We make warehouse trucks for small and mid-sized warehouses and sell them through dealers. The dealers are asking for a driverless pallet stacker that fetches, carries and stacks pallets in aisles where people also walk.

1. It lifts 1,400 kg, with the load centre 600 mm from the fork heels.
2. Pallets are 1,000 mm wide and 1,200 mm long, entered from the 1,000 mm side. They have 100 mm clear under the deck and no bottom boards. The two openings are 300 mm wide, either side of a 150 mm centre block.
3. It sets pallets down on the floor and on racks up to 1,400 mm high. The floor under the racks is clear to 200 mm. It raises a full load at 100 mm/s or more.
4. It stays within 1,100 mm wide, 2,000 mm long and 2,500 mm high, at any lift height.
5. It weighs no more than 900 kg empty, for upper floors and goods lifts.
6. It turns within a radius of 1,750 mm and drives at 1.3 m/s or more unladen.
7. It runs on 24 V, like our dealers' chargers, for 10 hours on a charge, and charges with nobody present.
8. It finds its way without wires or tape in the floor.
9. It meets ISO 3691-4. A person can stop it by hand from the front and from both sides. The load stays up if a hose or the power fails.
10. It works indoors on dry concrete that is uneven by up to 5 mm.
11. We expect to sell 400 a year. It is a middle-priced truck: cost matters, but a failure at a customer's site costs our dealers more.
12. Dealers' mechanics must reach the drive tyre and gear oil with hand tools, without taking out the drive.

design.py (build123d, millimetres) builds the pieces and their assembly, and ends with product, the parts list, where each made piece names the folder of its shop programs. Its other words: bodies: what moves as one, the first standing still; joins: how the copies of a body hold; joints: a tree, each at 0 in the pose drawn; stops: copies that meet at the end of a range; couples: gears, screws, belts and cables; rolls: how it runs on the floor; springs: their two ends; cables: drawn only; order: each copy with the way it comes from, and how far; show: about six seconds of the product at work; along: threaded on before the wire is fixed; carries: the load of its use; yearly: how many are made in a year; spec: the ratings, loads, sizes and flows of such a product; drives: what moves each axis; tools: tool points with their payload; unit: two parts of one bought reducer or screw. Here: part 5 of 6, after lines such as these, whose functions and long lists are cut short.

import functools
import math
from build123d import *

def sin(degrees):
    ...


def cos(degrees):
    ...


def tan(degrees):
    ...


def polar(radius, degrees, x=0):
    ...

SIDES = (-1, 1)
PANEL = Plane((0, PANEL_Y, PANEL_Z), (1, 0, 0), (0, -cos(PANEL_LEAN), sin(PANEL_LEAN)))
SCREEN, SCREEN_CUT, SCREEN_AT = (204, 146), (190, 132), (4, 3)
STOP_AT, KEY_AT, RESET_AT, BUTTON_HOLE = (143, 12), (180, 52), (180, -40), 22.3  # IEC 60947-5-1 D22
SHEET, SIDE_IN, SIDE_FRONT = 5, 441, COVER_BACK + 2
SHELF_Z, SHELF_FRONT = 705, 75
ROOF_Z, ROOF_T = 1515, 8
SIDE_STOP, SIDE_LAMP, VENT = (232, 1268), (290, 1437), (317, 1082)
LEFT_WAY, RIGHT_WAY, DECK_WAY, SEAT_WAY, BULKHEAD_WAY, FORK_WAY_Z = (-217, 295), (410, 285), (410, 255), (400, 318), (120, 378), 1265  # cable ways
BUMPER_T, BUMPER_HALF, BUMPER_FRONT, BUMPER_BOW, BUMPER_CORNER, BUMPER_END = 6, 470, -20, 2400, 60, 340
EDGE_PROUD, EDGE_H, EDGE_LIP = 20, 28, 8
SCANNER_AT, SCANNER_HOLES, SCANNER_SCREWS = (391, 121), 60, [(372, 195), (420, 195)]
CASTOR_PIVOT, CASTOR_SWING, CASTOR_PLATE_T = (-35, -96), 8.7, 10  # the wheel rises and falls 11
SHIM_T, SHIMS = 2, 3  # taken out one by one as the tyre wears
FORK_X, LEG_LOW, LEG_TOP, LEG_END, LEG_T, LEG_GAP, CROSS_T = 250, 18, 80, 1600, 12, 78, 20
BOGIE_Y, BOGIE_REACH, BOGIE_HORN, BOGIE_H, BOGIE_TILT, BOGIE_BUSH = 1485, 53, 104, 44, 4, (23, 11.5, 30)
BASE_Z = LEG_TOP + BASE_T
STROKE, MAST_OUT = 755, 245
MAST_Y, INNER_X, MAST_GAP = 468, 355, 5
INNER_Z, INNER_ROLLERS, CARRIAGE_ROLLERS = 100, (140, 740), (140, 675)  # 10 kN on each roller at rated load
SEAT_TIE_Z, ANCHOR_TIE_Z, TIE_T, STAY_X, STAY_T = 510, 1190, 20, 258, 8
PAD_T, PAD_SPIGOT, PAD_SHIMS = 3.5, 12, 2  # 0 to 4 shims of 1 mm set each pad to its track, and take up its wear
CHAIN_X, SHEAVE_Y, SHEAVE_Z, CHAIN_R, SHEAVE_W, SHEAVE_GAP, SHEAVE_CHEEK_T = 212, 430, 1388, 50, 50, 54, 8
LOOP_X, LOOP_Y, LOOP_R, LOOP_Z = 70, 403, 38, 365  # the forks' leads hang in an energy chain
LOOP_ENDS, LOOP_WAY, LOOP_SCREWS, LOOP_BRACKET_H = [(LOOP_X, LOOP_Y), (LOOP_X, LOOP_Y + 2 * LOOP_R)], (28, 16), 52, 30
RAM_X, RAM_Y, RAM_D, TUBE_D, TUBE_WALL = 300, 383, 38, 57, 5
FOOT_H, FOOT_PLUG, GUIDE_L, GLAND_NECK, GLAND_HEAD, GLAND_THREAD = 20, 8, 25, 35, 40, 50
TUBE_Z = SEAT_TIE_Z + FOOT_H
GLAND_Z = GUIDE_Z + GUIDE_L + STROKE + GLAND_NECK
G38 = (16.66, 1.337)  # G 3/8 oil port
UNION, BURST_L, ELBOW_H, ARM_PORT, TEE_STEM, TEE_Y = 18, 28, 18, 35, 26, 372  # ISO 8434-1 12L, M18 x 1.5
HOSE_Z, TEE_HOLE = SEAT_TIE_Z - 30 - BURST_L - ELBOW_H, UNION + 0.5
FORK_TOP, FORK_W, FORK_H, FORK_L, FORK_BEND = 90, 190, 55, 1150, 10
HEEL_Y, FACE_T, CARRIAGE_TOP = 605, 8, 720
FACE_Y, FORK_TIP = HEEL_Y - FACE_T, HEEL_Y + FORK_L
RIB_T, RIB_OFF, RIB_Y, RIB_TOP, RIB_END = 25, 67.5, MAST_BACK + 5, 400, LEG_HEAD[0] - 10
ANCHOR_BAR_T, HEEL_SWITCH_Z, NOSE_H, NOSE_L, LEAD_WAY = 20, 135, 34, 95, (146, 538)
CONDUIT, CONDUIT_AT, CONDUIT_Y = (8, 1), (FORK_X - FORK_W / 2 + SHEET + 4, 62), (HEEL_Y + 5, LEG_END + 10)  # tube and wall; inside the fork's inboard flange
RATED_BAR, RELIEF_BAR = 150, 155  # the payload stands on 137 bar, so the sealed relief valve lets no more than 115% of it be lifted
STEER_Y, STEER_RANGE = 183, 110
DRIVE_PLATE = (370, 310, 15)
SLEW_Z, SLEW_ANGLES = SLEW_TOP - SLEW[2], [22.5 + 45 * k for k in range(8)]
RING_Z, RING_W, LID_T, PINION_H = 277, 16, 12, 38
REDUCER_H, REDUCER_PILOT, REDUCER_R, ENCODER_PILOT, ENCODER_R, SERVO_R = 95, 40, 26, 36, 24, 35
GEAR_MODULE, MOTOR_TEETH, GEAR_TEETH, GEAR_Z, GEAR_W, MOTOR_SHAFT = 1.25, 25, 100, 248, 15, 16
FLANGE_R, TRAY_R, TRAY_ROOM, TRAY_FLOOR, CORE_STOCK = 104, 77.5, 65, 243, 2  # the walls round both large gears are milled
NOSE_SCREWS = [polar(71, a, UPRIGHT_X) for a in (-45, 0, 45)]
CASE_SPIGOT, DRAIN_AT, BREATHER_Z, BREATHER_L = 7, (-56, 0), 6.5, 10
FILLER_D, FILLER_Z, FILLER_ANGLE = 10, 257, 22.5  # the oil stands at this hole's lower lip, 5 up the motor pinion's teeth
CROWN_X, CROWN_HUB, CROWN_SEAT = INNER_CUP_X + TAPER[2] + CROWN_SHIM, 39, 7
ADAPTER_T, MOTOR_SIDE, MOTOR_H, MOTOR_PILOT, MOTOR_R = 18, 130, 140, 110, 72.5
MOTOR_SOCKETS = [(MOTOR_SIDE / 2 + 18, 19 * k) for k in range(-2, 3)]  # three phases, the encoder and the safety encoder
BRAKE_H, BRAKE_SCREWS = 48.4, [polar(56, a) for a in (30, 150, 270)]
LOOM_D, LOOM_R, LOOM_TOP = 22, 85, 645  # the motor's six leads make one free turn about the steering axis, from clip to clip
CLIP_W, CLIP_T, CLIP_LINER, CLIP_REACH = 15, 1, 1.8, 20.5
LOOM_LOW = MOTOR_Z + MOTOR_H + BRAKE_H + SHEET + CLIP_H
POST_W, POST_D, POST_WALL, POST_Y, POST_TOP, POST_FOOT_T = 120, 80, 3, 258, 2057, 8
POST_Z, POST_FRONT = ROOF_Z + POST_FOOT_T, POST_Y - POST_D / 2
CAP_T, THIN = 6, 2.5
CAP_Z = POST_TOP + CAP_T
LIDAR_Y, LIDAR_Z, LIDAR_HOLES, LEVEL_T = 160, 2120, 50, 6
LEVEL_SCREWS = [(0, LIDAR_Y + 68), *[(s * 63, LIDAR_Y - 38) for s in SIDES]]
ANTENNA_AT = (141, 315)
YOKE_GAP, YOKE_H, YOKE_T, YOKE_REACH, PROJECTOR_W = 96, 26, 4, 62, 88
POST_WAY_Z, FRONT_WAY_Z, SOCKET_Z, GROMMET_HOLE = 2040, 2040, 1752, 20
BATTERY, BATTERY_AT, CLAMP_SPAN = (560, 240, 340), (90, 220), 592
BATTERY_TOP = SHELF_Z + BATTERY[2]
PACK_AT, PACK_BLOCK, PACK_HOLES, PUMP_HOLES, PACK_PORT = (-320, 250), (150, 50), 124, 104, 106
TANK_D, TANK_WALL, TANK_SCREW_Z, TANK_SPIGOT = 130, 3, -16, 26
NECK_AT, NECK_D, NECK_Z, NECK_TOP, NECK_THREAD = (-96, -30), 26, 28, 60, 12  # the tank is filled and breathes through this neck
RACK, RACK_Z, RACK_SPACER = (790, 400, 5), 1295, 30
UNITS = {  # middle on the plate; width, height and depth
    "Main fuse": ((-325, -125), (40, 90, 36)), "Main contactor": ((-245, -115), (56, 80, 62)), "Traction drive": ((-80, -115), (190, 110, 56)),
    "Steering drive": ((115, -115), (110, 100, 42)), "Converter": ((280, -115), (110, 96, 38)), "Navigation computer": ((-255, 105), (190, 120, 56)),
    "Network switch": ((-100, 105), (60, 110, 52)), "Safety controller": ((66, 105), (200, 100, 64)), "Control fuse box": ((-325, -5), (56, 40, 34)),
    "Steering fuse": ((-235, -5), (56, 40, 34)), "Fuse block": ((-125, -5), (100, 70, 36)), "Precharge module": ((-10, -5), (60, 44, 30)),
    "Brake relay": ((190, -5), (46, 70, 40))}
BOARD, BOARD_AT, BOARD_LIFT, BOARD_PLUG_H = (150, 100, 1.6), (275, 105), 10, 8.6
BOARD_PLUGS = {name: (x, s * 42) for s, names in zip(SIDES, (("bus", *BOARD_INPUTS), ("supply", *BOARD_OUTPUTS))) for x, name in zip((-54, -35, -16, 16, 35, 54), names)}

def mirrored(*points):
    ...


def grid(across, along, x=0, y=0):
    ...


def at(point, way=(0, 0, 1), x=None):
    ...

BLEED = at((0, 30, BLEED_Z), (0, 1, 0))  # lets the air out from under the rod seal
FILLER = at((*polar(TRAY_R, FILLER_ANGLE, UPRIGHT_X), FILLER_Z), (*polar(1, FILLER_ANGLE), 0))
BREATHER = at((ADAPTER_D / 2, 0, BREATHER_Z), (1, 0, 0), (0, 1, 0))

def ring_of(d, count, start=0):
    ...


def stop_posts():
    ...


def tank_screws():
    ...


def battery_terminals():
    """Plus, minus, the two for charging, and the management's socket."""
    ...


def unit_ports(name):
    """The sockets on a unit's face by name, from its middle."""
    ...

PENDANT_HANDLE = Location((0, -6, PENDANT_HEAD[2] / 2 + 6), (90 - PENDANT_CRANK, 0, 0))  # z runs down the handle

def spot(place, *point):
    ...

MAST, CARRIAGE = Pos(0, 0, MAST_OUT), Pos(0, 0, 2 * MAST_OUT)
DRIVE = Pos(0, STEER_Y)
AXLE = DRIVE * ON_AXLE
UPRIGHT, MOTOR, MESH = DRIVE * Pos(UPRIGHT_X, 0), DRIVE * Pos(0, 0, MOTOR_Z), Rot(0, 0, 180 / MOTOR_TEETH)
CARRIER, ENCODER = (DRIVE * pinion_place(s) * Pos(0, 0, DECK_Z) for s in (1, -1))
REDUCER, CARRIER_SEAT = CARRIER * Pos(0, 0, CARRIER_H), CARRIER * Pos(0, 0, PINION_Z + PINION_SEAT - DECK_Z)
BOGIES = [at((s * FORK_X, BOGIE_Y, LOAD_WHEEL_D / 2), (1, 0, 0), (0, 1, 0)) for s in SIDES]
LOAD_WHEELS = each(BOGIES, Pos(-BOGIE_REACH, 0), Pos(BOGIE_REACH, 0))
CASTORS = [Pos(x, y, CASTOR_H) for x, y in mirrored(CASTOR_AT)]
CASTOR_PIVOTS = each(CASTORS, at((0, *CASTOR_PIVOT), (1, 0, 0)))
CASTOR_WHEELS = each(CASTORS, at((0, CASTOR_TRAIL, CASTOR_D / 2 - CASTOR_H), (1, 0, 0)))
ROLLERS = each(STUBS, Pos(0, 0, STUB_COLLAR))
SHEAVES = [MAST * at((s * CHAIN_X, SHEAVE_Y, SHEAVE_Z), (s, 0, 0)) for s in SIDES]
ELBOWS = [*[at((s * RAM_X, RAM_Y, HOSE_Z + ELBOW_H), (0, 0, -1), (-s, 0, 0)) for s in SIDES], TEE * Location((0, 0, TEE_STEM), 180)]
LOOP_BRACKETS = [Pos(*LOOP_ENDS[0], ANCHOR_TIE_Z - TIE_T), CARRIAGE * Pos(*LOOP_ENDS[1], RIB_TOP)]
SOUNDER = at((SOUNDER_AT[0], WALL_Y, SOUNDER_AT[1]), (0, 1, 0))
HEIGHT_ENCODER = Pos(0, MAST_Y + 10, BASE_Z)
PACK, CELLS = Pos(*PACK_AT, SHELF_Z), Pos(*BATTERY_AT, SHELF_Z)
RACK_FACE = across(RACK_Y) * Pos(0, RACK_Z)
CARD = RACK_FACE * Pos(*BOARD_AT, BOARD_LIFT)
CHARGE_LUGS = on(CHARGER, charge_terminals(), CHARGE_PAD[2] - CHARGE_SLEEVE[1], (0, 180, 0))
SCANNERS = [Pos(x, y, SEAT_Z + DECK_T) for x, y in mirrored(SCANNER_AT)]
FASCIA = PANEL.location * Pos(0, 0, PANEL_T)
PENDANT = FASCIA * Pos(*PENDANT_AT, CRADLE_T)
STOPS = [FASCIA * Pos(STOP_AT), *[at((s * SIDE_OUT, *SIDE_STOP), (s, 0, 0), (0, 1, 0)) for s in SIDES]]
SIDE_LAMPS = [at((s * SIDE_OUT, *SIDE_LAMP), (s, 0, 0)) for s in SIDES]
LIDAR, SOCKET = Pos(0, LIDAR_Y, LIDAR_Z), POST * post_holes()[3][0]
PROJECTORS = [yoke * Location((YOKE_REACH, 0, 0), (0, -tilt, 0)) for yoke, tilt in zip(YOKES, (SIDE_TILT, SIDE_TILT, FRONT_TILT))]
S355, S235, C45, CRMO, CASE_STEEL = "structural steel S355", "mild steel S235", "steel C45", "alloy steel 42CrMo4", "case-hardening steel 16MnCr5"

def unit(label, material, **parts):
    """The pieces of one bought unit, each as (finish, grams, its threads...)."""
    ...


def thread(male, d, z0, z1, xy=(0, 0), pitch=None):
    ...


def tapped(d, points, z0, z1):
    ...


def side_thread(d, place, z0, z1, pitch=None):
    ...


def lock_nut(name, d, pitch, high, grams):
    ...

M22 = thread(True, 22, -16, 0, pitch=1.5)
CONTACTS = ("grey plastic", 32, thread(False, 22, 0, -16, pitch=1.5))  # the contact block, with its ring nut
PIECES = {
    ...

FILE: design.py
    **unit("taper roller bearing 30202, static 14.6 kN, packed with grease", "bearing steel 100Cr6", Upper_bearing_outer_ring=("ground steel", 16), Upper_bearing_inner_ring=("ground steel", 34)),
    **unit("Nilos ring 30202 AV", "steel", Grease_ring=("zinc steel", 2)),
    **unit("cylindrical roller bearing NUP2205, 25 x 52 x 18, sealed, static 34 kN", "bearing steel 100Cr6", Mast_bearing_outer_ring=("ground steel", 110), Mast_bearing_inner_ring=("ground steel", 55)),
    **unit("crossed roller slewing bearing 115 x 240 x 28, sealed, static 135 kN", "bearing steel 100Cr6", Slewing_outer_ring=("ground steel", 3971), Slewing_inner_ring=("ground steel", 2829)),
    **unit("straight bevel gear set, module 2.25, 12 and 60 teeth, case-hardened and lapped", CASE_STEEL, Bevel_pinion=("steel", 400), Crown_wheel=("steel", 1330)),
    **unit("radial lip seal 40 x 62 x 7, NBR", "rubber NBR", Wheel_seal=("black rubber", 27)),
    **unit("hydraulic U-cup rod seal 38 x 48 x 7, polyurethane, 400 bar", "TPU", Rod_seal=("blue rubber", 4)),
    **unit("back-up ring 47 x 51 x 1.4, PTFE, scarf-cut", "PTFE", **{"Back-up ring": ("white plastic", 0.9)}),
    **unit("rod wiper seal 38 x 46 x 5, nbr", "rubber NBR", Wiper=("black rubber", 2)),
    **unit("wrapped composite bush 38 x 42 x 30", "steel with bronze and PTFE lining", Gland_bush=("bronze", 57)),
    **unit("shouldered diamond locating pin, shank 8 p6 x 10, collar 11 x 2, head 7.96 x 24, hardened and ground", "steel", Diamond_pin=("ground steel", 12)),
    **unit("spring pin DIN 1481, 3 x 24", "spring steel", Encoder_pin=("blackened steel", 0.8)),
    **unit("parallel key DIN6885 A 6 x 6 x 32", C45, Upright_key=("steel", 8.7)),
    **unit("wedge-lock washer pair M10, 10.7 x 16.6 x 2", "steel", Hub_lock_washer=("zinc steel", 2)),
    **unit("parallel key DIN6885 A 5 x 5 x 14", C45, Gear_key=("steel", 2.5)),
    **unit("parallel key DIN6885 A 5 x 5 x 25", C45, Pinion_key=("steel", 4.7)),
    **unit("parallel key DIN6885 A 6 x 6 x 20", C45, Brake_key=("steel", 5.3)),
    **unit("shaft circlip DIN 471 16 x 1", "spring steel", Motor_circlip=("blackened steel", 0.8)),
    **unit("shaft circlip DIN 471 25 x 1.2", "spring steel", Shaft_circlip=("blackened steel", 1.8), Pinion_circlip=("blackened steel", 1.8)),
    **unit("shaft circlip DIN 471 30 x 1.5", "spring steel", Foot_circlip=("blackened steel", 3.3)),
    **unit("bore circlip DIN 472 52 x 2", "spring steel", Bore_circlip=("blackened steel", 8.8)),
    **unit("supporting washer 20 x 36 x 2", "steel", Shaft_washer=("steel", 11)),
    **unit("large washer ISO 7093 M10, 10.5 x 30 x 2.5", "steel", Ram_washer=("zinc steel", 12)),
    **unit("self-locking slotted nut M20 x 1", "steel", Shaft_nut=("steel", 30, thread(False, 20, 0, 8, pitch=1))),
    **unit("screw plug DIN908 M12x1.5 with sealant", "steel", Oil_plug=("zinc steel", 13, thread(True, 12, -12, 0, pitch=1.5))),
    **unit("taper plug DIN906 M10x1 with sealant", "steel", Level_plug=("zinc steel", 3.9, thread(True, FILLER_D, -8, 0, pitch=1))),
    **unit("breather plug M8x1 with sintered filter", "brass", Breather=("brass", 5, thread(True, 8, -6, 0, pitch=1))),
    **unit("rubber-lined cable clip DIN 3016, 22 x 15", "steel", Loom_clip=("zinc steel", 13.7)),
    **unit("rubber-lined cable clip DIN 3016, 22 x 15", "rubber EPDM", Clip_liner=("black rubber", 3)),
    **unit("taper plug DIN906 M8x1 with sealant", "steel", Bleed_plug=("zinc steel", 2, thread(True, 8, -8, 0, pitch=1))),
    **unit("eye bolt DIN580 M16, 700 kg, steel C15E, zinc-plated", "forged steel", Eye_bolt=("zinc steel", 280, thread(True, 16, -27, 0))),
    **unit("hexagon standoff M5 x 30, male and female", "brass", Plate_spacer=("brass", 11.5, thread(True, 5, -6, 0), thread(False, 5, RACK_SPACER, RACK_SPACER / 4))),
    **unit("hexagon standoff M3 x 10, male and female", "brass", Board_standoff=("brass", 2, thread(True, 3, -6, 0), thread(False, 3, 10, 2.5))),
    **unit("rubber grommet for a 20 mm hole, 20 x 15, 3 mm panel", "rubber", Grommet=("black rubber", 2.17)),
    **unit("rubber edge trim for 5 mm sheet, 235 long", "rubber EPDM", Shelf_trim=("black rubber", 7)),
    **unit("rubber edge trim for 5 mm sheet, 117 long", "rubber EPDM", Wall_trim=("black rubber", 3.5)),
    **unit("rubber edge trim for 12 mm plate, 113 long", "rubber EPDM", Deck_trim=("black rubber", 5)),
    **unit("rubber edge trim for 6 mm plate, 94 long", "rubber EPDM", Cap_trim=("black rubber", 3)),
    **unit("ribbed push-in cable bush for a 20 mm hole, 16 bore, nylon", "PA6", Cable_bush=("black plastic", 2)),
    **unit("flange end bracket with strain relief, for an energy chain 36 x 23 of radius 38", "PA6", Loop_bracket=("black plastic", 18)),
    **lock_nut("Zero switch nut", 8, 1, 4, 3), **lock_nut("Antenna nut", 12, 1, 4, 4), **lock_nut("Socket nut", 16, 1.5, 4, 4), **lock_nut("Sensor nut", 18, 1, 4, 8),
    **lock_nut("Lamp nut", 22, 1.5, 6, 10), **lock_nut("Sounder nut", 22, 1.5, 6, 10), **lock_nut("Tee nut", UNION, 1.5, 6, 12),
    **unit("servo motor 130 frame, 24 V 1.5 kW, 5 N m at 3000 rpm, 78 A, with shaft seal, encoder, two-channel safety encoder and brake shaft", "steel and aluminium",
           Traction_motor=("black paint", 6500, *tapped(6, BRAKE_SCREWS, MOTOR_H, MOTOR_H - 13.5)), Traction_rotor=("steel", 3000)),
    **unit("spring-applied brake 8 N m, with reduced spring set, 24 V 30 W, bore 19, 128 x 48.4, with release monitor", "steel", Brake=("zinc steel", 2344), Brake_disc=("dark grey", 255)),
    **unit("planetary reducer 60 frame, 35:1, 50 N m rated, 90 N m peak", "steel and aluminium", Reducer_output=("steel", 280), Reducer_input=("steel", 100),
           Steering_reducer=("aluminium", 900, *tapped(5, ring_of(2 * REDUCER_R, 4, 45), 0, 13), *tapped(4, ring_of(2 * SERVO_R, 4, 45), REDUCER_H, REDUCER_H - 14))),
    **unit("servo motor 60 frame, 24 V 400 W, 1.27 N m at 3000 rpm, 21 A, with absolute encoder", "steel and aluminium", Steering_motor=("black paint", 1000), Steering_rotor=("steel", 350)),
    **unit("absolute safety encoder 58, multiturn, 24 V, CANopen Safety, cross-drilled shaft", "aluminium", Steering_encoder=("dark grey paint", 280, *tapped(4, ring_of(2 * ENCODER_R, 3), 0, 8)), Encoder_shaft=("steel", 50)),
    **unit("inductive proximity switch M8 x 1, 2 mm range, 24 V", "brass", Zero_switch=("nickel", 22, thread(True, 8, -64, 0, pitch=1))),
    **unit("diffuse photocell M18 x 1, 24 V", "brass", Tip_photocell=("#b01818 plastic", 45, thread(True, 18, -45, 0, pitch=1))),
    **unit("plunger limit switch M18 x 1, 24 V", "brass", Heel_switch=("nickel", 60, thread(True, 18, -45, 0, pitch=1))),
    **unit("draw-wire safety encoder 2 m, 24 V, CANopen Safety", "aluminium", Height_encoder=("blue paint", 520)),
    **unit("draw-wire end fitting M6", "steel", Wire_clip=("zinc steel", 9, thread(True, 6, 0, 10))),
    **unit("leaf chain anchor M14 x 1.5 with pin, for BL444", "alloy steel", Chain_anchor=("blackened steel", 180, thread(True, 14, -62, 22, pitch=1.5))),
    **unit("hose-burst valve G 3/8 to M18 x 1.5, with O-ring, 250 bar", "steel", Burst_valve=("zinc steel", 80, thread(True, G38[0], 0, 12, pitch=G38[1]), thread(True, UNION, 12 - BURST_L, -BURST_L, pitch=1.5))),
    **unit("swivel nut elbow 12L, M18 x 1.5, 250 bar", "steel", Hose_elbow=("zinc steel", 90), Elbow_nut=("zinc steel", 25, thread(False, UNION, -9, 2.5, pitch=1.5))),
    **unit("bulkhead tee 12L, M18 x 1.5, 250 bar", "steel", Hose_tee=("zinc steel", 190, thread(True, UNION, 0, TEE_STEM, pitch=1.5))),
    **unit(f"hydraulic power pack 24 V 2.5 kW, 3 cc, set to {RELIEF_BAR} bar, 3 L, with G 3/8 filler-breather cap, contactor, thermal switch and check, relief and proportional lowering valves", "steel and aluminium",
           Valve_block=("aluminium", 5600, *tapped(8, grid(PACK_HOLES, PACK_HOLES), 0, 20), *tapped(6, grid(PUMP_HOLES, PUMP_HOLES), PACK_BLOCK[1], PACK_BLOCK[1] - 14),
                        *[side_thread(5, place, -TANK_WALL, -16) for place in tank_screws()], thread(False, G38[0], NECK_TOP, NECK_TOP - NECK_THREAD, NECK_AT, G38[1])),
           Pump_motor=("black paint", 11200), Oil_tank=("white plastic", 3100), Filler_cap=("black plastic", 15, thread(True, G38[0], 2 - NECK_THREAD, 0, pitch=G38[1]))),
    **unit("lithium iron phosphate battery 24 V 180 Ah with management, protection, thermistors, isolator and switched charge port", "steel case", Battery=("#2a4a7c paint", 58000)),
    **unit("fuse holder with 250 A fuse", "plastic", Main_fuse=("black plastic", 160)),
    **unit("contactor 24 V 300 A with mirror contact", "plastic", Main_contactor=("black plastic", 720)),
    **unit("fuse block with two 160 A fuses on a common bar", "plastic", Fuse_block=("black plastic", 320)),
    **unit("precharge module 24 V, relay and 10 ohm 50 W resistor", "aluminium", Precharge_module=("dark grey paint", 120)),
    **unit("safety relay 24 V, two force-guided contacts 6 A in series, with read-back contacts and varistor", "plastic", Brake_relay=("yellow plastic", 160)),
    **unit("warning sounder 24 V 2 W, 95 dB, M22", "PA6", Sounder=("black plastic", 25, M22)),
    **unit("servo drive 24 V, 100 A, 200 A peak, with logic supply input, brake output, shunt regulator and safe torque off", "aluminium", Traction_drive=("aluminium", 1500)),
    **unit("servo drive 24 V, 25 A, 65 A peak, with logic supply input, encoder output and safe torque off", "aluminium", Steering_drive=("aluminium", 550)),
    **unit("DC converter 24 V to 24 V, 200 W, isolated", "aluminium", Converter=("aluminium", 520)),
    **unit("fanless navigation computer 24 V 35 W", "aluminium", Navigation_computer=("dark grey paint", 1600)),
    **unit("Ethernet switch with radio client 24 V 8 W", "aluminium", Network_switch=("blue paint", 400)),
    **unit("two-channel safety controller 24 V 10 W, with speed and position monitoring", "plastic", Safety_controller=("yellow plastic", 800)),
    **unit("fuse box with 10 A fuse", "plastic", Control_fuse_box=("black plastic", 60)),
    **unit("fuse holder with 60 A fuse", "plastic", Steering_fuse=("black plastic", 70)),
    **unit("safety laser scanner 270 degrees, 24 V 6 W", "aluminium", Safety_scanner=("#24262b plastic", 600, *tapped(5, grid(SCANNER_HOLES, SCANNER_HOLES), 0, -10)), Scanner_window=("#55606c plastic", 200)),
    **unit("pressure-sensitive safety edge 28 x 28, bent to the bumper", "rubber EPDM", Safety_edge=("black rubber", 900)),
    **unit("navigation lidar 360 degrees, 24 V 10 W", "aluminium", Lidar=("#33353a paint", 560, *tapped(5, grid(LIDAR_HOLES, LIDAR_HOLES), 0, 10)), Lidar_window=("#c4182a plastic", 200), Lidar_cap=("black plastic", 40)),
    **unit("radio antenna 2.4 and 5 GHz, M12 stud", "plastic", Antenna=("#2c2d33 plastic", 110, thread(True, 12, -18, 0, pitch=1))),
    **unit("red line projector lamp 24 V 10 W", "aluminium", Projector_lens=("#ff8a1e plastic", 20),
           Line_projector=("#25262b paint", 420, *[side_thread(6, at((0, s * YOKE_GAP / 2, 0), (0, s, 0)), 0, -13) for s in SIDES])),
    **unit("green LED dome lamp 24 V 2 W, M22", "PC", Status_lamp=("#6dff7a plastic", 60, M22)),
    **unit("emergency stop button 22 mm, 40 mm head, twist release, two break contacts 24 V 6 A", "PA6", Stop_button=("yellow plastic", 16, M22), Stop_button_head=("red plastic", 14), Stop_contacts=CONTACTS),
    **unit("key switch 22 mm, three positions, 24 V 10 A, with two keys", "zinc", Key_switch=("chrome", 40, M22), Switch_key=("nickel", 24), Key_contacts=CONTACTS),
    **unit("push button 22 mm, flush, 24 V 6 A", "zinc", Reset_button=("chrome", 25, M22), Reset_button_cap=("white plastic", 2), Reset_contacts=CONTACTS),
    **unit("touchscreen 7 inch, 24 V 8 W, with clamp frame", "ABS", Touchscreen=("#3a3c48 plastic", 520), Screen_glass=("#4d5270 plastic", 40), Screen_clamp=("black plastic", 40)),
    **unit("corded hand pendant 24 V with three-position enabling switch", "ABS", Pendant=("#1b1d24 plastic", 260), Pendant_grip=("#1673c4 plastic", 70), Pendant_tail=("black plastic", 30)),
    **unit("keyed circular connector M16, 12 poles", "brass", Pendant_socket=("nickel", 25, thread(True, 16, -14, 0, pitch=1.5)), Pendant_plug=("black plastic", 35))}
for name, threads in {"Cylinder tube": [thread(False, GLAND_THREAD, GLAND_Z - TUBE_Z - 8, GLAND_Z - TUBE_Z - 33, pitch=1.5)], "Gland": [thread(True, GLAND_THREAD, -30, -12, pitch=1.5), side_thread(8, BLEED, 0, -12, 1)],
                      "Ram": [thread(True, 24, 2 - GUIDE_L, -4, pitch=1.5)], "Ram guide": [thread(False, 24, 0, GUIDE_L, pitch=1.5)], "Stop post": [thread(True, 14, 2.5, DRIVE_PLATE[2], pitch=1.5)],
                      "Drive plate": [*[thread(False, 14, 0, DRIVE_PLATE[2], p, 1.5) for p in stop_posts()], thread(False, 8, 0, DRIVE_PLATE[2], NOSE_SCREWS[1], 1)],
                      "Carriage plate": [thread(False, 18, 0, FACE_T, p, 1) for p in mirrored((FORK_X, HEEL_SWITCH_Z))], "Fork nose": [side_thread(18, at((0, 0, NOSE_H / 2), (0, 1, 0)), 0, -SHEET, 1)],
                      "Gear housing": [side_thread(FILLER_D, FILLER, 0, TRAY_ROOM - TRAY_R, 1)], "Motor adapter": [side_thread(8, BREATHER, 0, -BREATHER_L, 1)],
                      "Post cap": tapped(6, LEVEL_SCREWS, 0, CAP_T), "Wheel shaft": [thread(True, 20, CROWN_X + CROWN_HUB + 1, CROWN_X + CROWN_HUB + 12, pitch=1)]}.items():
    PIECES[name]["threads"] = threads
PIECES["Leg sole"], PIECES["Skirt lug"] = dict(PIECES["Leg top"]), dict(PIECES["Bumper lug"])
for name in ("Cover screw", "Cover washer", "Panel screw", "Projector screw"):
    PIECES[name]["finish"] = "zinc steel"
for name in ("Pinion circlip", "Motor circlip", "Shaft circlip", "Foot circlip", "Bore circlip", "Back-up ring", "Grommet"):
    PIECES[name]["flexible"] = True


def n(name, *numbers):
    """Copies by number; the first if none is given."""
    return [f"{name}-{k}" for k in numbers or (1,)]


def upto(name, count, first=1):
    return n(name, *range(first, count + 1))


def share(name, count, k):
    """The k-th set of so many copies."""
    return upto(name, k * count, (k - 1) * count + 1)


def one(*names):
    return [f"{name}-1" for name in names]


def joined(how, firsts, seconds):
    """The two lists pair off; a single copy pairs with all of the other list."""
    count = max(len(firsts), len(seconds))
    return [[firsts[k * len(firsts) // count], seconds[k * len(seconds) // count], how] for k in range(count)]


BODIES = {
    "chassis": one("Bulkhead"),
    "steering": [*one("Gear housing", "Wheel seal", "Housing cover", "Housing O-ring", "Lower bearing outer ring", "Upper bearing outer ring", "Pinion shim", "End shim", "Housing lid", "Lid dowel", "Diamond pin", "Ring gear", "Slewing inner ring",
                      "Motor adapter", "Traction motor", "Brake", "Brake screw", "Oil plug", "Level plug", "Breather", "Loom bracket"), "Loom clip-2", "Clip liner-2", "Clip washer-2", "Clip screw-2",
                 *upto("Taper bearing cup", 2), *upto("Housing cover screw", 6), *upto("Lid screw", 3), *upto("Ring gear screw", 6), *upto("Inner ring screw", 8), *upto("Motor screw", 4), *upto("Long brake screw", 2)],
    "drive wheel": [*one("Wheel shaft", "Cone spacer", "Crown shim", "Crown wheel", "Shaft washer", "Shaft nut", "Wheel hub", "Tyre"), *upto("Taper bearing cone", 2), *upto("Hub lock washer", 6), *upto("Hub screw", 6)],
    "upright shaft": one("Bevel pinion", "Lower bearing inner ring", "Gear spacer", "First gear", "Upright key", "Grease ring", "Upper bearing inner ring"),
    "traction rotor": [*one("Traction rotor", "Motor pinion", "Motor circlip", "Brake key", "Brake disc"), "Gear key-1"],
    "steering pinion": one("Reducer output", "Steering pinion", "Pinion key", "Pinion circlip", "Carrier bearing inner ring"),
    "steering rotor": [*one("Steering rotor", "Reducer input"), "Gear key-2"],
    "encoder pinion": one("Encoder shaft", "Encoder pinion", "Encoder pin"),
    "inner mast": [*one("Mast head"), *upto("Pad shim", 4 * PAD_SHIMS), *[c for name in ("Inner channel", "Inner tie", "Carriage stop", "Sheave pin", "Ram", "Ram guide", "Ram washer", "Ram screw") for c in upto(name, 2)],
                   *[c for name in ("Sheave cheek", "Sheave spacer", "Roller stub", "Thrust pad") for c in upto(name, 4)], *n("Mast bearing inner ring", 1, 2, 3, 4, 9, 10, 11, 12), *n("Shaft circlip", 1, 2, 3, 4, 9, 10)],
    "carriage": [*one("Carriage plate", "Anchor bar", "Carriage top bar", "Carriage foot bar", "Wire clip"), *[c for name in ("Carriage cheek", "Fork", "Fork nose", "Lead conduit", "Tip photocell", "Heel switch") for c in upto(name, 2)], *upto("Fork rib", 4),
                 *upto("Sensor nut", 4), *n("Chain anchor", 3, 4), *[c for name in ("Roller stub", "Thrust pad", "Mast bearing inner ring", "Shaft circlip", "Anchor nut") for c in upto(name, 8, 5)],
                 *upto("Pad shim", 8 * PAD_SHIMS, 4 * PAD_SHIMS + 1), *upto("Cable bush", 6, 3), "Loop bracket-2", *n("Loop screw", 3, 4)],
    **{f"bogie {k}": [c for name, count in (("Bogie plate", 2), ("Bogie bush", 2), ("Load axle", 2), ("Wheel spacer", 4), ("Wheel bearing inner ring", 4), ("Axle set screw", 4)) for c in share(name, count, k)] for k in (1, 2)},
    **{f"roller {k}": [f"Mast roller-{k}", f"Mast bearing outer ring-{k}", f"Bore circlip-{k}"] for k in range(1, 9)},
    **{f"sheave {k}": [f"Sheave-{k}", *n("Mast bearing outer ring", 2 * k + 7, 2 * k + 8), f"Bore circlip-{k + 8}"] for k in (1, 2)},
    **{f"load wheel {k}": [f"Load wheel-{k}", *n("Wheel bearing outer ring", 2 * k - 1, 2 * k)] for k in range(1, 5)},
    **{f"castor {k}": [f"Castor fork-{k}", *share("Castor spring", 2, k)] for k in (1, 2)},
    **{f"castor arm {k}": [f"Castor arm-{k}"] for k in (1, 2)},
    **{f"castor wheel {k}": [f"Castor wheel-{k}"] for k in (1, 2)}}

SIDE_PLATES = one("Left side", "Right side")
WELDS = [  # MAG fillets; the skirt's ledge is stitch-welded, and the cradle spot-welded
    (one("Bulkhead"), [*SIDE_PLATES, *one("Back panel", "Deck", "Base plate", "Seat tie"), *upto("Castor seat", 2), *upto("Leg bar", 4), *upto("Leg top", 2), *upto("Leg sole", 2)]),
    (one("Back panel"), [*SIDE_PLATES, *one("Shelf", "Roof", "Anchor tie")]),
    *[(one(name), SIDE_PLATES) for name in ("Deck", "Shelf", "Roof", "Base plate", "Seat tie", "Anchor tie")],
    (one("Skirt ledge"), one("Skirt", "Skirt apron")), (one("Skirt"), one("Skirt apron")), (upto("Bay wall", 2), upto("Bumper lug", 2)), (upto("Bay wall", 2), upto("Skirt lug", 4)), (one("Roof"), [*one("Brow"), *upto("Eye boss", 2)]),
    (SIDE_PLATES, upto("Cover tab", 8)), (SIDE_PLATES, upto("Castor seat", 2)), (SIDE_PLATES, upto("Bumper lug", 6, 3)),
    (one("Base plate"), [*upto("Leg bar", 4), *upto("Foot rib", 4)]), (n("Leg bar", 1, 4), n("Foot rib", 1, 3, 2, 4)), (one("Base plate"), [*one("Cross rib"), *upto("Leg top", 2)]), (one("Cross rib"), n("Leg bar", 2, 3)),
    *[(upto(name, 2), upto("Leg bar", 4)) for name in ("Leg top", "Leg sole", "Leg filler")], (upto("Leg top", 2), upto("Leg filler", 2)), (upto("Leg bar", 4), upto("Leg cheek", 4)), (upto("Leg nose", 2), upto("Leg cheek", 4)),
    *[(one(name), upto("Bay wall", 2)) for name in ("Deck", "Bulkhead")], *[(one(name), upto("Anchor stay", 2)) for name in ("Seat tie", "Anchor tie", "Back panel")],
    *[(one(name), upto("Outer channel", 2)) for name in ("Base plate", "Seat tie", "Anchor tie")],
    *[([tie], upto("Inner channel", 2)) for tie in (*upto("Inner tie", 2), *one("Mast head"))], (one("Mast head"), upto("Sheave cheek", 4)),
    (upto("Inner channel", 2), upto("Carriage stop", 2)), (upto("Inner channel", 2), upto("Roller stub", 4)), (upto("Carriage cheek", 2), upto("Roller stub", 8, 5)),
    (one("Carriage plate"), [*upto("Carriage cheek", 2), *upto("Fork rib", 4), *one("Anchor bar", "Carriage top bar")]),
    (upto("Carriage cheek", 2), n("Fork rib", 1, 4)), (one("Carriage foot bar"), n("Fork rib", 2, 3)), (one("Anchor bar"), n("Fork rib", 2, 3)),
    *[(one(name), upto("Carriage cheek", 2)) for name in ("Anchor bar", "Carriage top bar", "Carriage foot bar")], (upto("Fork", 2), upto("Fork rib", 4)), (upto("Fork", 2), upto("Fork nose", 2)),
    (upto("Cylinder foot", 2), upto("Cylinder tube", 2)), (one("Shelf"), one("Loom hanger")), (upto("Fork", 2), upto("Lead conduit", 2)),
    (one("Post"), [*one("Post foot", "Post cap"), *upto("Lamp arm", 2), "Lamp yoke-3"]), (upto("Lamp arm", 2), upto("Lamp yoke", 2)), (one("Post cap"), one("Lidar guard")),
    (one("Control panel"), one("Pendant cradle"))]
PRESSED = [
    (upto("Load wheel", 4), upto("Wheel bearing outer ring", 8)), (upto("Mast roller", 8), upto("Mast bearing outer ring", 8)), (upto("Sheave", 2), upto("Mast bearing outer ring", 12, 9)),
    (upto("Gland", 2), upto("Rod seal", 2)), (one("Housing cover"), one("Housing O-ring")),
    (one("Bulkhead", "Castor seat"), upto("Cable bush", 2)), (one("Carriage foot bar", "Anchor bar"), upto("Cable bush", 6, 3)), (upto("Roller stub", 8), upto("Thrust pad", 8)),
    (upto("Bogie plate", 4), upto("Bogie bush", 4)), (one("Drive plate"), upto("Drive dowel", 2)), (one("Pinion carrier"), one("Needle bearing", "Carrier bearing outer ring")),
    (one("Steering pinion"), one("Carrier bearing inner ring")),
    (upto("Roller stub", 8), upto("Mast bearing inner ring", 8)), (upto("Gland", 2), upto("Gland bush", 2)), (one("Wheel hub"), one("Tyre")), (one("Wheel shaft"), upto("Taper bearing cone", 2)),
    (one("Gear housing"), [*upto("Taper bearing cup", 2), *one("Wheel seal", "Lid dowel", "Diamond pin")]), (one("Bevel pinion"), one("Lower bearing inner ring", "First gear", "Upper bearing inner ring")),
    (one("Encoder shaft", "Encoder pinion"), one("Encoder pin"))]
SNAPPED = [
    (upto("Shaft circlip", 10), upto("Roller stub", 8) + upto("Sheave pin", 2)), (upto("Bore circlip", 10), upto("Mast roller", 8) + upto("Sheave", 2)), (upto("Foot circlip", 2), upto("Cylinder foot", 2)),
    (one("Motor circlip", "Pinion circlip"), one("Traction rotor", "Steering pinion")), (upto("Grommet", 3), one("Post"))]
# Both traction stages share one bath of 0.75 L of gear oil, which passes the open taper bearings and is filled until it runs from the level plug's hole; the ring gear is greased
# Open cut edges that neither chamfer mill nor tumbler takes (fork ribs and tips, foot bar, skirt, bay walls, brow, the channels' ends) are dressed by hand with the welds, before the coat
# Liquid sealant closes the joint faces from the gear housing up to the motor's flange
JOINS = [*[j for how, pairs in (("weld", WELDS), ("press", PRESSED), ("snap", SNAPPED)) for pair in pairs for j in joined(how, *pair)],
         *joined("glue", one("Lower cover", "Upper cover"), n("Cover peg", 1, 3, 2, 4)), ["Safety edge-1", "Bumper plate-1", "glue"], ["Pendant-1", "Pendant cradle-1", "rests"]]


def hinge(name, base, place, **more):
    return {"name": name, "type": "hinge", "on": base, "moves": more.pop("moves", name), "at": list(place.position), "axis": list(place.z_axis.direction), **more}


LIFT_RANGE = [-MAST_OUT, STROKE - MAST_OUT]

JOINTS = [
    hinge("steering", "chassis", DRIVE * Pos(0, 0, SLEW_Z + 14), range=[-STEER_RANGE, STEER_RANGE]),
    hinge("traction", "steering", AXLE, moves="drive wheel"),
    hinge("upright shaft", "steering", UPRIGHT * Pos(0, 0, GEAR_Z)),
    hinge("traction rotor", "steering", MOTOR),
    hinge("steering pinion", "chassis", CARRIER),
    hinge("steering rotor", "chassis", REDUCER * Pos(0, 0, REDUCER_H)),
    hinge("encoder pinion", "chassis", ENCODER),
    {"name": "lift", "type": "slide", "on": "chassis", "moves": "inner mast", "at": [0, MAST_Y, INNER_ROLLERS[1]], "axis": [0, 0, 1], "range": LIFT_RANGE},
    {"name": "carriage", "type": "slide", "on": "inner mast", "moves": "carriage", "at": [0, MAST_Y, CARRIAGE_ROLLERS[1] + MAST_OUT], "axis": [0, 0, 1], "range": LIFT_RANGE},
    *[hinge(f"roller {k + 1}", "inner mast" if k < 4 else "carriage", place * Pos(0, 0, 9)) for k, place in enumerate(ROLLERS)],
    *[hinge(f"sheave {k + 1}", "inner mast", place) for k, place in enumerate(SHEAVES)],
    # bogies and castor arms follow an uneven floor
    *[hinge(f"bogie {k + 1}", "chassis", place, range=[-BOGIE_TILT, BOGIE_TILT]) for k, place in enumerate(BOGIES)],
    *[hinge(f"load wheel {k + 1}", f"bogie {k // 2 + 1}", place) for k, place in enumerate(LOAD_WHEELS)],
    *[hinge(f"castor {k + 1}", "chassis", place * Pos(0, 0, -20)) for k, place in enumerate(CASTORS)],
    *[hinge(f"castor arm {k + 1}", f"castor {k + 1}", place, range=[-CASTOR_SWING, CASTOR_SWING]) for k, place in enumerate(CASTOR_PIVOTS)],
    *[hinge(f"castor wheel {k + 1}", f"castor arm {k + 1}", place) for k, place in enumerate(CASTOR_WHEELS)]]


def cable(d, finish, *corners):
    """A cable through corners, each bent at four diameters; a body's name before a corner moves it and those after it to that body."""
    body, points = "chassis", []
    for corner in corners:
        if isinstance(corner, str):
            body = corner
        elif not points or (Vector(corner) - points[-1][1]).length > 1:
            points.append((body, Vector(corner)))
    ways = [(b - a).normalized() for (_, a), (_, b) in zip(points, points[1:])]
    room = [(b - a).length * (0.98 if k in (0, len(points) - 2) and len(points) > 2 else 0.49) for k, ((_, a), (_, b)) in enumerate(zip(points, points[1:]))]
    through = [(*points[0], ways[0])]
    for k, (body, p) in enumerate(points[1:-1]):
        back = min(max(4 * d * tan(ways[k].get_angle(ways[k + 1]) / 2), 2 * d), room[k], room[k + 1])
        through += [(body, p - ways[k] * back, ways[k]), (body, p + ways[k + 1] * back, ways[k + 1])]
    through.append((*points[-1], ways[-1]))
    return {"d": d, "finish": finish, "through": [[body, [round(v, 1) for v in p], [round(v, 3) for v in way]] for body, p, way in through]}


def port(name, k, lane):
    """From the socket k of a unit on the electrical plate, or from a plug of the I/O board, forward to the lane at y."""
    if name == "board":
        x, y, z = spot(CARD, *BOARD_PLUGS[k], BOARD[2] + BOARD_PLUG_H)
    else:
        x, y, z = spot(RACK_FACE * Pos(UNITS[name][0]), *unit_ports(name)[k], UNITS[name][1][2])
    return [(x, y, z), (x, lane, z)]


def link(d, finish, lane, a, i, b, j):
    return cable(d, finish, *port(a, i, lane), *port(b, j, lane)[::-1])


def terminal(k, up):
    x, y, z = spot(CELLS, *battery_terminals()[k], BATTERY[2] + 20)
    return [(x, y, z), (x, y, z + up)]


def down_way(way, column, row, low=SHELF_Z - 60):
    """Down beside the battery and through the shelf."""
    x, y = way[0] + 12 * column, way[1] + 13 * row
    return [(x, y, BATTERY_TOP + 40), (x, y, low)]


def behind(place, z, *xy):
    return [spot(place, *(xy or (0, 0)), z), spot(place, *(xy or (0, 0)), z - 28)]


def down_post(x, y, top):
    return [(x, POST_Y + y, top), (x, POST_Y + y, ROOF_Z - 32)]


def half_turn(x, y, z, r):
    """Toward the forks, round an axis on the inner mast: over it, or with a negative r under it."""
    return [["inner mast", [x, round(y - abs(r) * cos(a), 1), round(z + MAST_OUT + r * sin(a), 1)], [0, round(sin(a), 3), round(math.copysign(1, r) * cos(a), 3)]] for a in range(0, 181, 45)]


def reeved(d, finish, fixed, turn, moving):
    first, last = cable(d, finish, *fixed), cable(d, finish, "carriage", *moving)
    return {**first, "through": first["through"] + turn + last["through"]}


def in_loop(d, finish, off, fixed, moving):
    return reeved(d, finish, fixed, half_turn(LOOP_X + off, LOOP_Y + LOOP_R, LOOP_Z, -LOOP_R), moving)


def loop_side(off):
    upper, lower = ([spot(place, off, 0, z - LOOP_BRACKET_H) for z in (0, -4)] for place in LOOP_BRACKETS)
    return in_loop(8, "black plastic", off, upper, lower[::-1])


def fork_lead(s, off, socket, tail):
    (x, y), top = (LOOP_X + off, LOOP_Y), RIB_TOP + ANCHOR_BAR_T + 30
    fixed = [*port(*socket, 220), (x, 220, FORK_WAY_Z), (x, y, FORK_WAY_Z), (x, y, ANCHOR_TIE_Z - TIE_T - LOOP_BRACKET_H)]
    run = [(x, LOOP_ENDS[1][1], RIB_TOP - LOOP_BRACKET_H), (x, LOOP_ENDS[1][1], top), *[(s * a, b, c) for a, b, c in [(*tail[0][:2], top), *tail]]]
    return in_loop(5, "yellow rubber", off, fixed, [spot(CARRIAGE, *p) for p in run])


def in_loom(d, finish, off, fixed, tail):
    """A lead of the traction motor, so far outward and upward of the loom's middle. Between the clips the turn only bends: its radius goes from 65 to 122 as the wheel steers."""
    r, top, low = LOOM_R + off[0], LOOM_TOP + off[1], LOOM_LOW + off[1]
    x, y, _ = tail[0]
    first = cable(d, finish, *fixed, spot(DRIVE, -60, r, top), spot(DRIVE, CLIP_W, r, top))
    last = cable(d, finish, "steering", spot(DRIVE, -CLIP_W, r, low), spot(DRIVE, x / 2, r, low), spot(DRIVE, x, y, low), *[spot(MOTOR, *p) for p in tail])
    turn = [[body, [round(v, 1) for v in spot(DRIVE, *polar(r, 90 - a), top + (low - top) * a / 360)], [round(cos(a)), -round(sin(a)), -0.2]] for body, a in (("chassis", 90), ("chassis", 180), ("steering", 270))]
    return {**first, "through": first["through"] + turn + last["through"]}


def chain(x):
    front, rear, top = SHEAVE_Y - CHAIN_R, SHEAVE_Y + CHAIN_R, 2 * MAST_OUT + RIB_TOP + ANCHOR_BAR_T + 58
    return reeved(10, "blackened steel", [(x, front, ANCHOR_TIE_Z + 58), (x, front, ANCHOR_TIE_Z + 100)], half_turn(x, SHEAVE_Y, SHEAVE_Z, CHAIN_R), [(x, rear, top + 40), (x, rear, top)])


def projector_lead(k, *tail):
    return cable(4, "black rubber", spot(PROJECTORS[k], 0, 18, 44), spot(PROJECTORS[k], 0, 18, 62), *tail, *port("board", "projectors", 225)[::-1])


PLUS, MINUS, PHASE, DATA, SAFE, LEAD = "red rubber", "black rubber", "orange rubber", "violet rubber", "yellow rubber", "grey rubber"
TIP_RUN = [(LEAD_WAY[0], LEAD_WAY[1] + 3, CONDUIT_AT[1]), *[(CONDUIT_AT[0], y, CONDUIT_AT[1]) for y in (CONDUIT_Y[0] - 12, CONDUIT_Y[1] + 25)],
           *[(FORK_X, y, FORK_TOP - SHEET - NOSE_H / 2) for y in (CONDUIT_Y[1] + 25, FORK_TIP - 63)]]
HEEL_RUN = [(LEAD_WAY[0], LEAD_WAY[1] - 3, 340), (LEAD_WAY[0], 500, 280), (FORK_X, 490, 200), (FORK_X, 490, HEEL_SWITCH_Z), (FORK_X, HEEL_Y - 59, HEEL_SWITCH_Z)]
SAFETY, COMPUTER, SWITCH, TRACTION, STEERING = "Safety controller", "Navigation computer", "Network switch", "Traction drive", "Steering drive"
WAY_Y = POST_Y + 10

# Rails
#   24 V battery, 180 Ah, 250 A fuse, 70 mm2, through the main contactor to the fuse block; from there, each by 160 A and 35 mm2, the traction drive (100 A, 200 A peak) and the pump contactor (140 A),
#   and by 60 A and 10 mm2 the steering drive (45 A peak); the precharge module fills the drives' capacitors through 10 ohm before the main contactor closes
#   24 V control, 10 A fuse and key switch, 2.5 mm2: the converter's input
#   24 V regulated, 8 A, from the converter: the logic of both drives, computer (which feeds lidar and pendant), network switch, safety controller (which feeds its sensors), screen and I/O board; 180 W in all
# Loads
#   traction motor and its encoder: traction drive; three phases of 25 mm2, two encoder leads and the brake lead in one loom under the shelf
#   brake, 1.3 A: from the traction drive's brake output through both contacts of the brake relay; two more cores of its lead bring its release monitor to the relay's read-back lead
#   steering motor with its encoder: steering drive; CAN runs from the computer through both drives to the I/O board
#   status lamps, projectors, pump contactor and lowering valve: outputs of the I/O board, the last two through contacts of the safety controller; heel switches and zero switch: its inputs
#   three stop buttons, safety edge, both scanners, reset button, the key's mode contact, the pendant's enabling switch, and the safety encoders of traction, steering and height: inputs of the safety controller
#   the steering motor's angle, and the read-back of brake relay and brake: further inputs
#   main contactor (read back by its mirror contact), precharge, the brake relay's two coils, torque off of both drives, release of pump and valve, and sounder: its outputs
#   lidar, screen, pendant, battery management: navigation computer; antennas: radio client; charging bars: the battery's charge port by 25 mm2, dead until a charger is on them
# Safety controller
#   it switches the scanners' fields by speed and steering angle, holds the truck to 0.3 m/s forks first or with the forks above 300, and sounds before each start and all the while forks first
#   it drops the brake relay with every torque off, and does both at once if the speed doesn't fall along its ramp, so the springs close the brake whatever the drive does, and the motor, whose peak of 12.5 N m exceeds the brake's 8, can't drive through it; a contact or brake that isn't read back bars the next start
#   it stops the truck if the steering encoder and the steering motor differ by 2 degrees
#   with the key at manual and the enabling switch held, the pendant drives the truck clear at 0.3 m/s with scanners and edge muted
CABLES = [
    cable(15, PLUS, *terminal(0, 60), (-325, 175, 1137), *port("Main fuse", "in", 185)[:1]),
    link(15, PLUS, 185, "Main fuse", "out", "Main contactor", "in"),
    link(15, PLUS, 190, "Main contactor", "out", "Fuse block", "in"),
    link(12, PLUS, 210, "Fuse block", "traction", TRACTION, "plus"),
    cable(12, MINUS, *terminal(1, 72), *port(TRACTION, "minus", 200)[:1]),
    cable(12, PLUS, *port("Fuse block", "pump", 200), (-306, 170, 1080), spot(PACK, 14, -80, PACK_BLOCK[1] + 176)),
    cable(12, MINUS, *terminal(1, 45), (-200, 180, 1120), (-290, 250, 1080), spot(PACK, 30, 0, PACK_BLOCK[1] + 216)),
    link(7, PLUS, 220, "Fuse block", "steering", "Steering fuse", "in"),
    link(7, PLUS, 210, "Steering fuse", "out", STEERING, "plus"),
    link(7, MINUS, 190, TRACTION, "minus", STEERING, "minus"),
    link(5, PLUS, 240, "Main fuse", "out", "Control fuse box", "in"),
    link(5, PLUS, 235, "Control fuse box", "precharge", "Precharge module", "in"),
    link(5, PLUS, 240, "Precharge module", "out", "Fuse block", "precharge"),
    cable(5, PLUS, *port("Control fuse box", "key", 185), *behind(PANEL.location, -44, *KEY_AT)[::-1]),
    cable(5, PLUS, *behind(PANEL.location, -44, KEY_AT[0], KEY_AT[1] - 10), *port("Converter", "plus", 200)[::-1]),
    cable(5, MINUS, *terminal(1, 110), *port("Converter", "minus", 220)[::-1]),
    *[link(5, LEAD, lane, "Converter", *ends) for lane, *ends in ((225, "computer", COMPUTER, "supply"), (217, "switch", SWITCH, "supply"), (209, "safety", SAFETY, "supply"), (230, "board", "board", "supply"),
                                                                 (203, "traction", TRACTION, "logic"), (235, "steering", STEERING, "logic"))],
    *[link(5, DATA, lane, *ends) for lane, *ends in ((221, COMPUTER, "bus", TRACTION, "bus in"), (227, TRACTION, "bus out", STEERING, "bus in"), (213, STEERING, "bus out", "board", "bus"),
                                                    (229, COMPUTER, "network", SWITCH, "computer"), (203, SWITCH, "safety", SAFETY, "network"))],
    cable(5, DATA, *terminal(4, 150), *port(COMPUTER, "battery", 195)[::-1]),
    *[link(5, SAFE, lane, SAFETY, *ends) for lane, *ends in ((193, "contactor", "Main contactor", "coil"), (221, "precharge", "Precharge module", "coil"), (215, "traction", TRACTION, "torque off"),
                                                            (207, "steering", STEERING, "torque off"), (200, "motor angle", STEERING, "angle"), (218, "brake", "Brake relay", "coils"),
                                                            (210, "brake read-back", "Brake relay", "read-back"))],
    link(5, LEAD, 222, TRACTION, "brake", "Brake relay", "in"),
    *[in_loom(9, PHASE, polar(5.2, 90 + 120 * k), [*port(TRACTION, phase, 210 - 12 * k), *down_way(LEFT_WAY, 1, k - 2, LOOM_TOP)], [(*MOTOR_SOCKETS[k], 122)]) for k, phase in enumerate("UVW")],
    in_loom(6, DATA, polar(8, 150), [*port(TRACTION, "encoder", 175), *down_way(LEFT_WAY, 1, 1, LOOM_TOP)], [(*MOTOR_SOCKETS[3], 122)]),
    in_loom(6, SAFE, polar(8, 270), [*port(SAFETY, "speed", 167), (-210, 230, 1125), *down_way(LEFT_WAY, 0, 2, LOOM_TOP)], [(*MOTOR_SOCKETS[4], 122)]),
    in_loom(5, SAFE, polar(8.5, 30), [*port("Brake relay", "out", 190), (-205, 190, 1120), *down_way(LEFT_WAY, 1, 2, LOOM_TOP)], [(96, 0, MOTOR_H + 32), (74, 0, MOTOR_H + 32)]),
    *[cable(d, finish, *port(STEERING, socket, 165 - 10 * k), (-190, 215, 1110), *down_way(LEFT_WAY, 0, k - 1), spot(REDUCER, x, -80, REDUCER_H + 75), spot(REDUCER, x, -42, REDUCER_H + 75))
      for k, (socket, d, finish, x) in enumerate((("motor", 9, PHASE, 6), ("encoder", 6, DATA, -6)))],
    cable(6, SAFE, *port(SAFETY, "angle", 185), (-190, 205, 1110), *down_way(LEFT_WAY, -1, -2), spot(ENCODER, 0, 0, 230), spot(ENCODER, 0, 0, 56)),
    cable(6, SAFE, *port(SAFETY, "height", 213), (350, 245, 1140), *down_way(RIGHT_WAY, -1, 2), (330, 320, 440), (BULKHEAD_WAY[0], 315, BULKHEAD_WAY[1]), (BULKHEAD_WAY[0], 385, BULKHEAD_WAY[1]),
          (BULKHEAD_WAY[0], 385, BASE_Z + 44), spot(HEIGHT_ENCODER, BULKHEAD_WAY[0], -16, 44), spot(HEIGHT_ENCODER, 44, -16, 44)),
    cable(1, "steel", spot(HEIGHT_ENCODER, 0, 4, 76), "carriage", spot(CARRIAGE, 0, SHEAVE_Y + CHAIN_R + 2, RIB_TOP - 20)),
    cable(4, SAFE, *port("board", "zero", 225), *down_way(RIGHT_WAY, -1, 1), spot(DRIVE, *NOSE_SCREWS[1], 450), spot(DRIVE, *NOSE_SCREWS[1], RING_Z + 85.5)),
    *[cable(10, finish, *terminal(2 + k, 50), *down_way(RIGHT_WAY, -1, k - 2)[:1], (RIGHT_WAY[0] - 12, RIGHT_WAY[1] - 26 + 13 * k, SHELF_Z - 30), spot(lug, 75 + 20 * k, 0, 4.5), spot(lug, 27, 0, 4.5))
      for k, (finish, lug) in enumerate(zip((PLUS, MINUS), CHARGE_LUGS[::-1]))],
    cable(6, SAFE, *port(SAFETY, "right scanner", 200), (360, 235, 1150), *down_way(RIGHT_WAY, 1, 2), (DECK_WAY[0] + 5, 325, 440), (*DECK_WAY, 400), (*DECK_WAY, 300), spot(SCANNERS[1], 0, 25, 90), spot(SCANNERS[1], 0, 25, 16)),
    *[cable(d, SAFE, *port(SAFETY, socket, lane), (-200, 200, 1115), *down_way(LEFT_WAY, -1, row), (-400, 328, SHELF_Z - 90 - 10 * row), (x, DECK_WAY[1], 400), (x, DECK_WAY[1], 300), *tail) for d, socket, lane, row, x, tail in (
        (6, "left scanner", 180, 2, 6 - DECK_WAY[0], [spot(SCANNERS[0], 0, 25, 90), spot(SCANNERS[0], 0, 25, 16)]),
        (4, "edge", 173, 1, -8 - DECK_WAY[0], [(-SEAT_WAY[0], SEAT_WAY[1], 220), (-SEAT_WAY[0], SEAT_WAY[1], 72), (-420, 190, 70), (-420, 170, 56), (EDGE_LIP - BUMPER_HALF, 170, 56)]))],
    cable(5, SAFE, *behind(STOPS[0], -46.5), *port(SAFETY, "panel stop", 200)[::-1]),
    cable(5, SAFE, *behind(PANEL.location, -44, *RESET_AT), *port(SAFETY, "reset", 190)[::-1]),
    cable(5, SAFE, *behind(PANEL.location, -44, KEY_AT[0], KEY_AT[1] + 10), *port(SAFETY, "mode", 213)[::-1]),
    *[cable(5, SAFE, *behind(place, -49), *port(SAFETY, socket, 207)[::-1]) for place, socket in zip(STOPS[1:], ("left stop", "right stop"))],
    cable(4, LEAD, spot(SOUNDER, 0, 0, -16), spot(SOUNDER, 0, 0, -115), *port(SAFETY, "sounder", 222)[::-1]),
    *[cable(4, LEAD, *behind(place, -16), (s * 385, 235, SIDE_LAMP[1] - 15), *port("board", plug, 213)[::-1]) for place, s, plug in zip(SIDE_LAMPS, SIDES, ("left lamp", "right lamp"))],
    *[link(4, LEAD, lane, "board", what, SAFETY, f"{what} request") for lane, what in ((223, "valve"), (217, "pump"))],
    *[cable(4, LEAD, *port(SAFETY, what, lane), (-200, 190, 1240), (-250, 130, 1000), *tail) for what, lane, tail in (
        ("valve", 191, [spot(PACK, 46, -160, 100), spot(PACK, 46, -160, 28), spot(PACK, 46, -133, 28)]), ("pump", 197, [spot(PACK, -14, -80, 270), spot(PACK, -14, -80, PACK_BLOCK[1] + 176)]))],
    *[cable(5, finish, *behind(FASCIA * Pos(SCREEN_AT), -42, x, -30), *port(name, "screen", 197)[::-1]) for finish, x, name in ((DATA, -40, COMPUTER), (LEAD, 0, "Converter"))],
    cable(7, DATA, spot(LIDAR, 22, 64, 20), *down_post(6, 4, LIDAR_Z + 20), *port(COMPUTER, "lidar", 217)[::-1]),
    *[cable(5, finish, spot(SOCKET, 0, 0, -14), *down_post(x, 0, SOCKET_Z), *port(*socket, 225)[::-1]) for finish, x, socket in ((DATA, 16, (COMPUTER, "pendant")), (SAFE, 22, (SAFETY, "enable")))],
    *[cable(4, MINUS, (s * ANTENNA_AT[0], ANTENNA_AT[1], CAP_Z - 18), (s * ANTENNA_AT[0], ANTENNA_AT[1], CAP_Z - 38), (s * 95, WAY_Y + 2.5, POST_WAY_Z), (s * 30, WAY_Y + 2.5, POST_WAY_Z), (s * 30, WAY_Y + 2.5, ROOF_Z - 20),
            *port(SWITCH, socket, 230)[::-1]) for s, socket in zip(SIDES, ("left antenna", "right antenna"))],
    *[projector_lead(k, (s * 150, WAY_Y - 2.5, POST_WAY_Z), *down_post(s * 38, 7.5, POST_WAY_Z)) for k, s in enumerate(SIDES)],
    projector_lead(2, (30, POST_FRONT - 16, FRONT_WAY_Z), *down_post(30, -14, FRONT_WAY_Z)),
    *[fork_lead(s, s * off, socket, run) for s, side in zip(SIDES, ("left", "right")) for off, socket, run in ((9, (SAFETY, f"{side} tip"), TIP_RUN), (3, ("board", f"{side} heel"), HEEL_RUN))],
    # the energy chain round these four leads, drawn as its two side bands
    *[loop_side(s * 16) for s in SIDES],
    # the pendant's cord hangs over the cover
    {"d": 10, "finish": "black rubber", "through": [["chassis", list(p), list(way)] for p, way in (
        (spot(PENDANT * PENDANT_HANDLE, 0, 0, 185), (0.15, -0.5, -0.85)), ((-108, -10, 1125), (0.35, 0, -0.94)), ((-20, -8, 1025), (1, 0, 0)), ((62, -8, 1125), (0.3, 0, 0.95)), ((86, 8, 1280), (0.1, 0.25, 0.96)),
        ((122, 112, 1500), (0.15, 0.35, 0.92)), ((146, 172, 1615), (0.1, 0.4, 0.9)), ((160, 240, 1715), (0, 0.4, 0.9)), (spot(SOCKET, 0, 0, 66), (-1, 0, 0)))]},
    # hydraulic hoses DN8, drawn as cables without their bore
    cable(15, "black rubber", spot(PACK, 0, -PACK_PORT, 2), spot(PACK, 0, -PACK_PORT, -150), (-215, 150, HOSE_Z), spot(ELBOWS[2], 215, 0, ELBOW_H), spot(ELBOWS[2], ARM_PORT, 0, ELBOW_H)),
    *[cable(15, "black rubber", (s * ARM_PORT, TEE_Y, HOSE_Z), (s * (ARM_PORT + 55), TEE_Y, HOSE_Z), (s * RAM_X / 2, TEE_Y, HOSE_Z - 16), spot(place, ARM_PORT + 55, 0, ELBOW_H), spot(place, ARM_PORT, 0, ELBOW_H))
      for s, place in zip(SIDES, ELBOWS)],
    # two leaf chains BL444, each drawn as its two halves
    *[chain(s * CHAIN_X + off) for s in SIDES for off in (-5.5, 5.5)]]

ABOVE, BELOW, LEFT, RIGHT, FRONT, REAR = (0, 0, 1), (0, 0, -1), (-1, 0, 0), (1, 0, 0), (0, -1, 0), (0, 1, 0)
OUTSIDE, INSIDE = tuple(PANEL.z_dir), tuple(-PANEL.z_dir)


def put(names, way=None, travel=0):
    return {"put": [names] if isinstance(names, str) else names, **({"from": list(way), "travel": travel} if way else {})}


def led(names, *moves):
    return {"put": [names] if isinstance(names, str) else names, "path": [list(move) for move in moves]}


def wound(names):
    return {"put": names, "in_place": "wound"}


def singly(names, way, travel):
    return [put(name, way, travel) for name in names]


def group(name, *steps):
    return {"group": name, "steps": list(steps)}


def both(name, travel, left=(1,), right=(2,), inward=False):
    """Copies that come from the left and from the right, or from the middle."""
    return [put(n(name, *numbers), way, travel) for numbers, way in zip((left, right), (RIGHT, LEFT) if inward else (LEFT, RIGHT))]


def bearing(name, k=1):
    return [f"{name} outer ring-{k}", f"{name} inner ring-{k}"]


def mast_wheel(k, name, way, bearings):
    return group(f"wheel {k}", put(name), *[put(bearing("Mast bearing", j), way, 60) for j in bearings], put(f"Bore circlip-{k}", way, 30))


def rollers(numbers):
    ways = {k: LEFT if (k - 1) % 4 < 2 else RIGHT for k in numbers}
    return [step for k, way in ways.items() for step in (mast_wheel(k, f"Mast roller-{k}", way, [k]), put(f"@wheel {k}", way, 60), put(f"Shaft circlip-{k}", way, 30),
                                                           *singly(share("Pad shim", PAD_SHIMS, k), way, 10), put(f"Thrust pad-{k}", way, 30))]


def load_wheel(k):
    return group(f"load wheel {k}", put(f"Load wheel-{k}"), put(bearing("Wheel bearing", 2 * k - 1), LEFT, 40), put(bearing("Wheel bearing", 2 * k), RIGHT, 40), put(f"Load axle-{k}", LEFT, 110),
                 *both("Wheel spacer", 20, (2 * k - 1,), (2 * k,)))


def bogie(k):
    sides = ((2 * k - 1, LEFT), (2 * k, RIGHT))
    plates = [group(f"bogie plate {j}", put(f"Bogie plate-{j}"), put(f"Bogie bush-{j}", way, 15)) for j, way in sides]
    return [group(f"bogie {k}", *plates, put(f"@bogie plate {2 * k - 1}"), *[step for j, _ in sides for step in (load_wheel(j), put(f"@load wheel {j}", RIGHT, 20))], put(f"@bogie plate {2 * k}", RIGHT, 20),
                  put(share("Axle set screw", 4, k), BELOW, 20)), put(f"@bogie {k}", BELOW, 90), put(f"Bogie pin-{k}", sides[k - 1][1], 140)]


def castor(k):
    parts = [*[f"Castor {part}-{k}" for part in ("plate", "fork", "arm", "wheel")], *share("Castor spring", 2, k)]
    return [*singly(share("Castor shim", SHIMS, k)[::-1], BELOW, 160), put(parts, BELOW, 160), put(share("Castor screw", 4, k), ABOVE, 40)]


def cylinder(k):
    return group(f"cylinder {k}", put(f"Cylinder tube-{k}"), put(f"Cylinder foot-{k}", BELOW, 40), put(f"Burst valve-{k}", BELOW, 25),
                 group(f"ram {k}", put(f"Ram-{k}"), put(f"Ram guide-{k}", BELOW, 40)), put(f"@ram {k}", ABOVE, 620),
                 group(f"gland {k}", put(f"Gland-{k}"), put(f"Gland bush-{k}", BELOW, 40), put(f"Rod seal-{k}", ABOVE, 45), put(f"Wiper-{k}", ABOVE, 30), put(f"Back-up ring-{k}", BELOW, 50),
                       put(f"Gland O-ring-{k}", BELOW, 50), put(f"Bleed plug-{k}", REAR, 15)), put(f"@gland {k}", ABOVE, 450))


def sheave(k, way):
    back = tuple(-v for v in way)
    return [group(f"sheave {k}", mast_wheel(k + 8, f"Sheave-{k}", way, [2 * k + 7, 2 * k + 8]), put(f"@wheel {k + 8}"), put(f"Sheave spacer-{2 * k - 1}", back, 40), put(f"Sheave spacer-{2 * k}", way, 40)),
            put(f"@sheave {k}", BELOW, 130), put(f"Sheave pin-{k}", back, 90), put(f"Shaft circlip-{k + 8}", way, 20)]
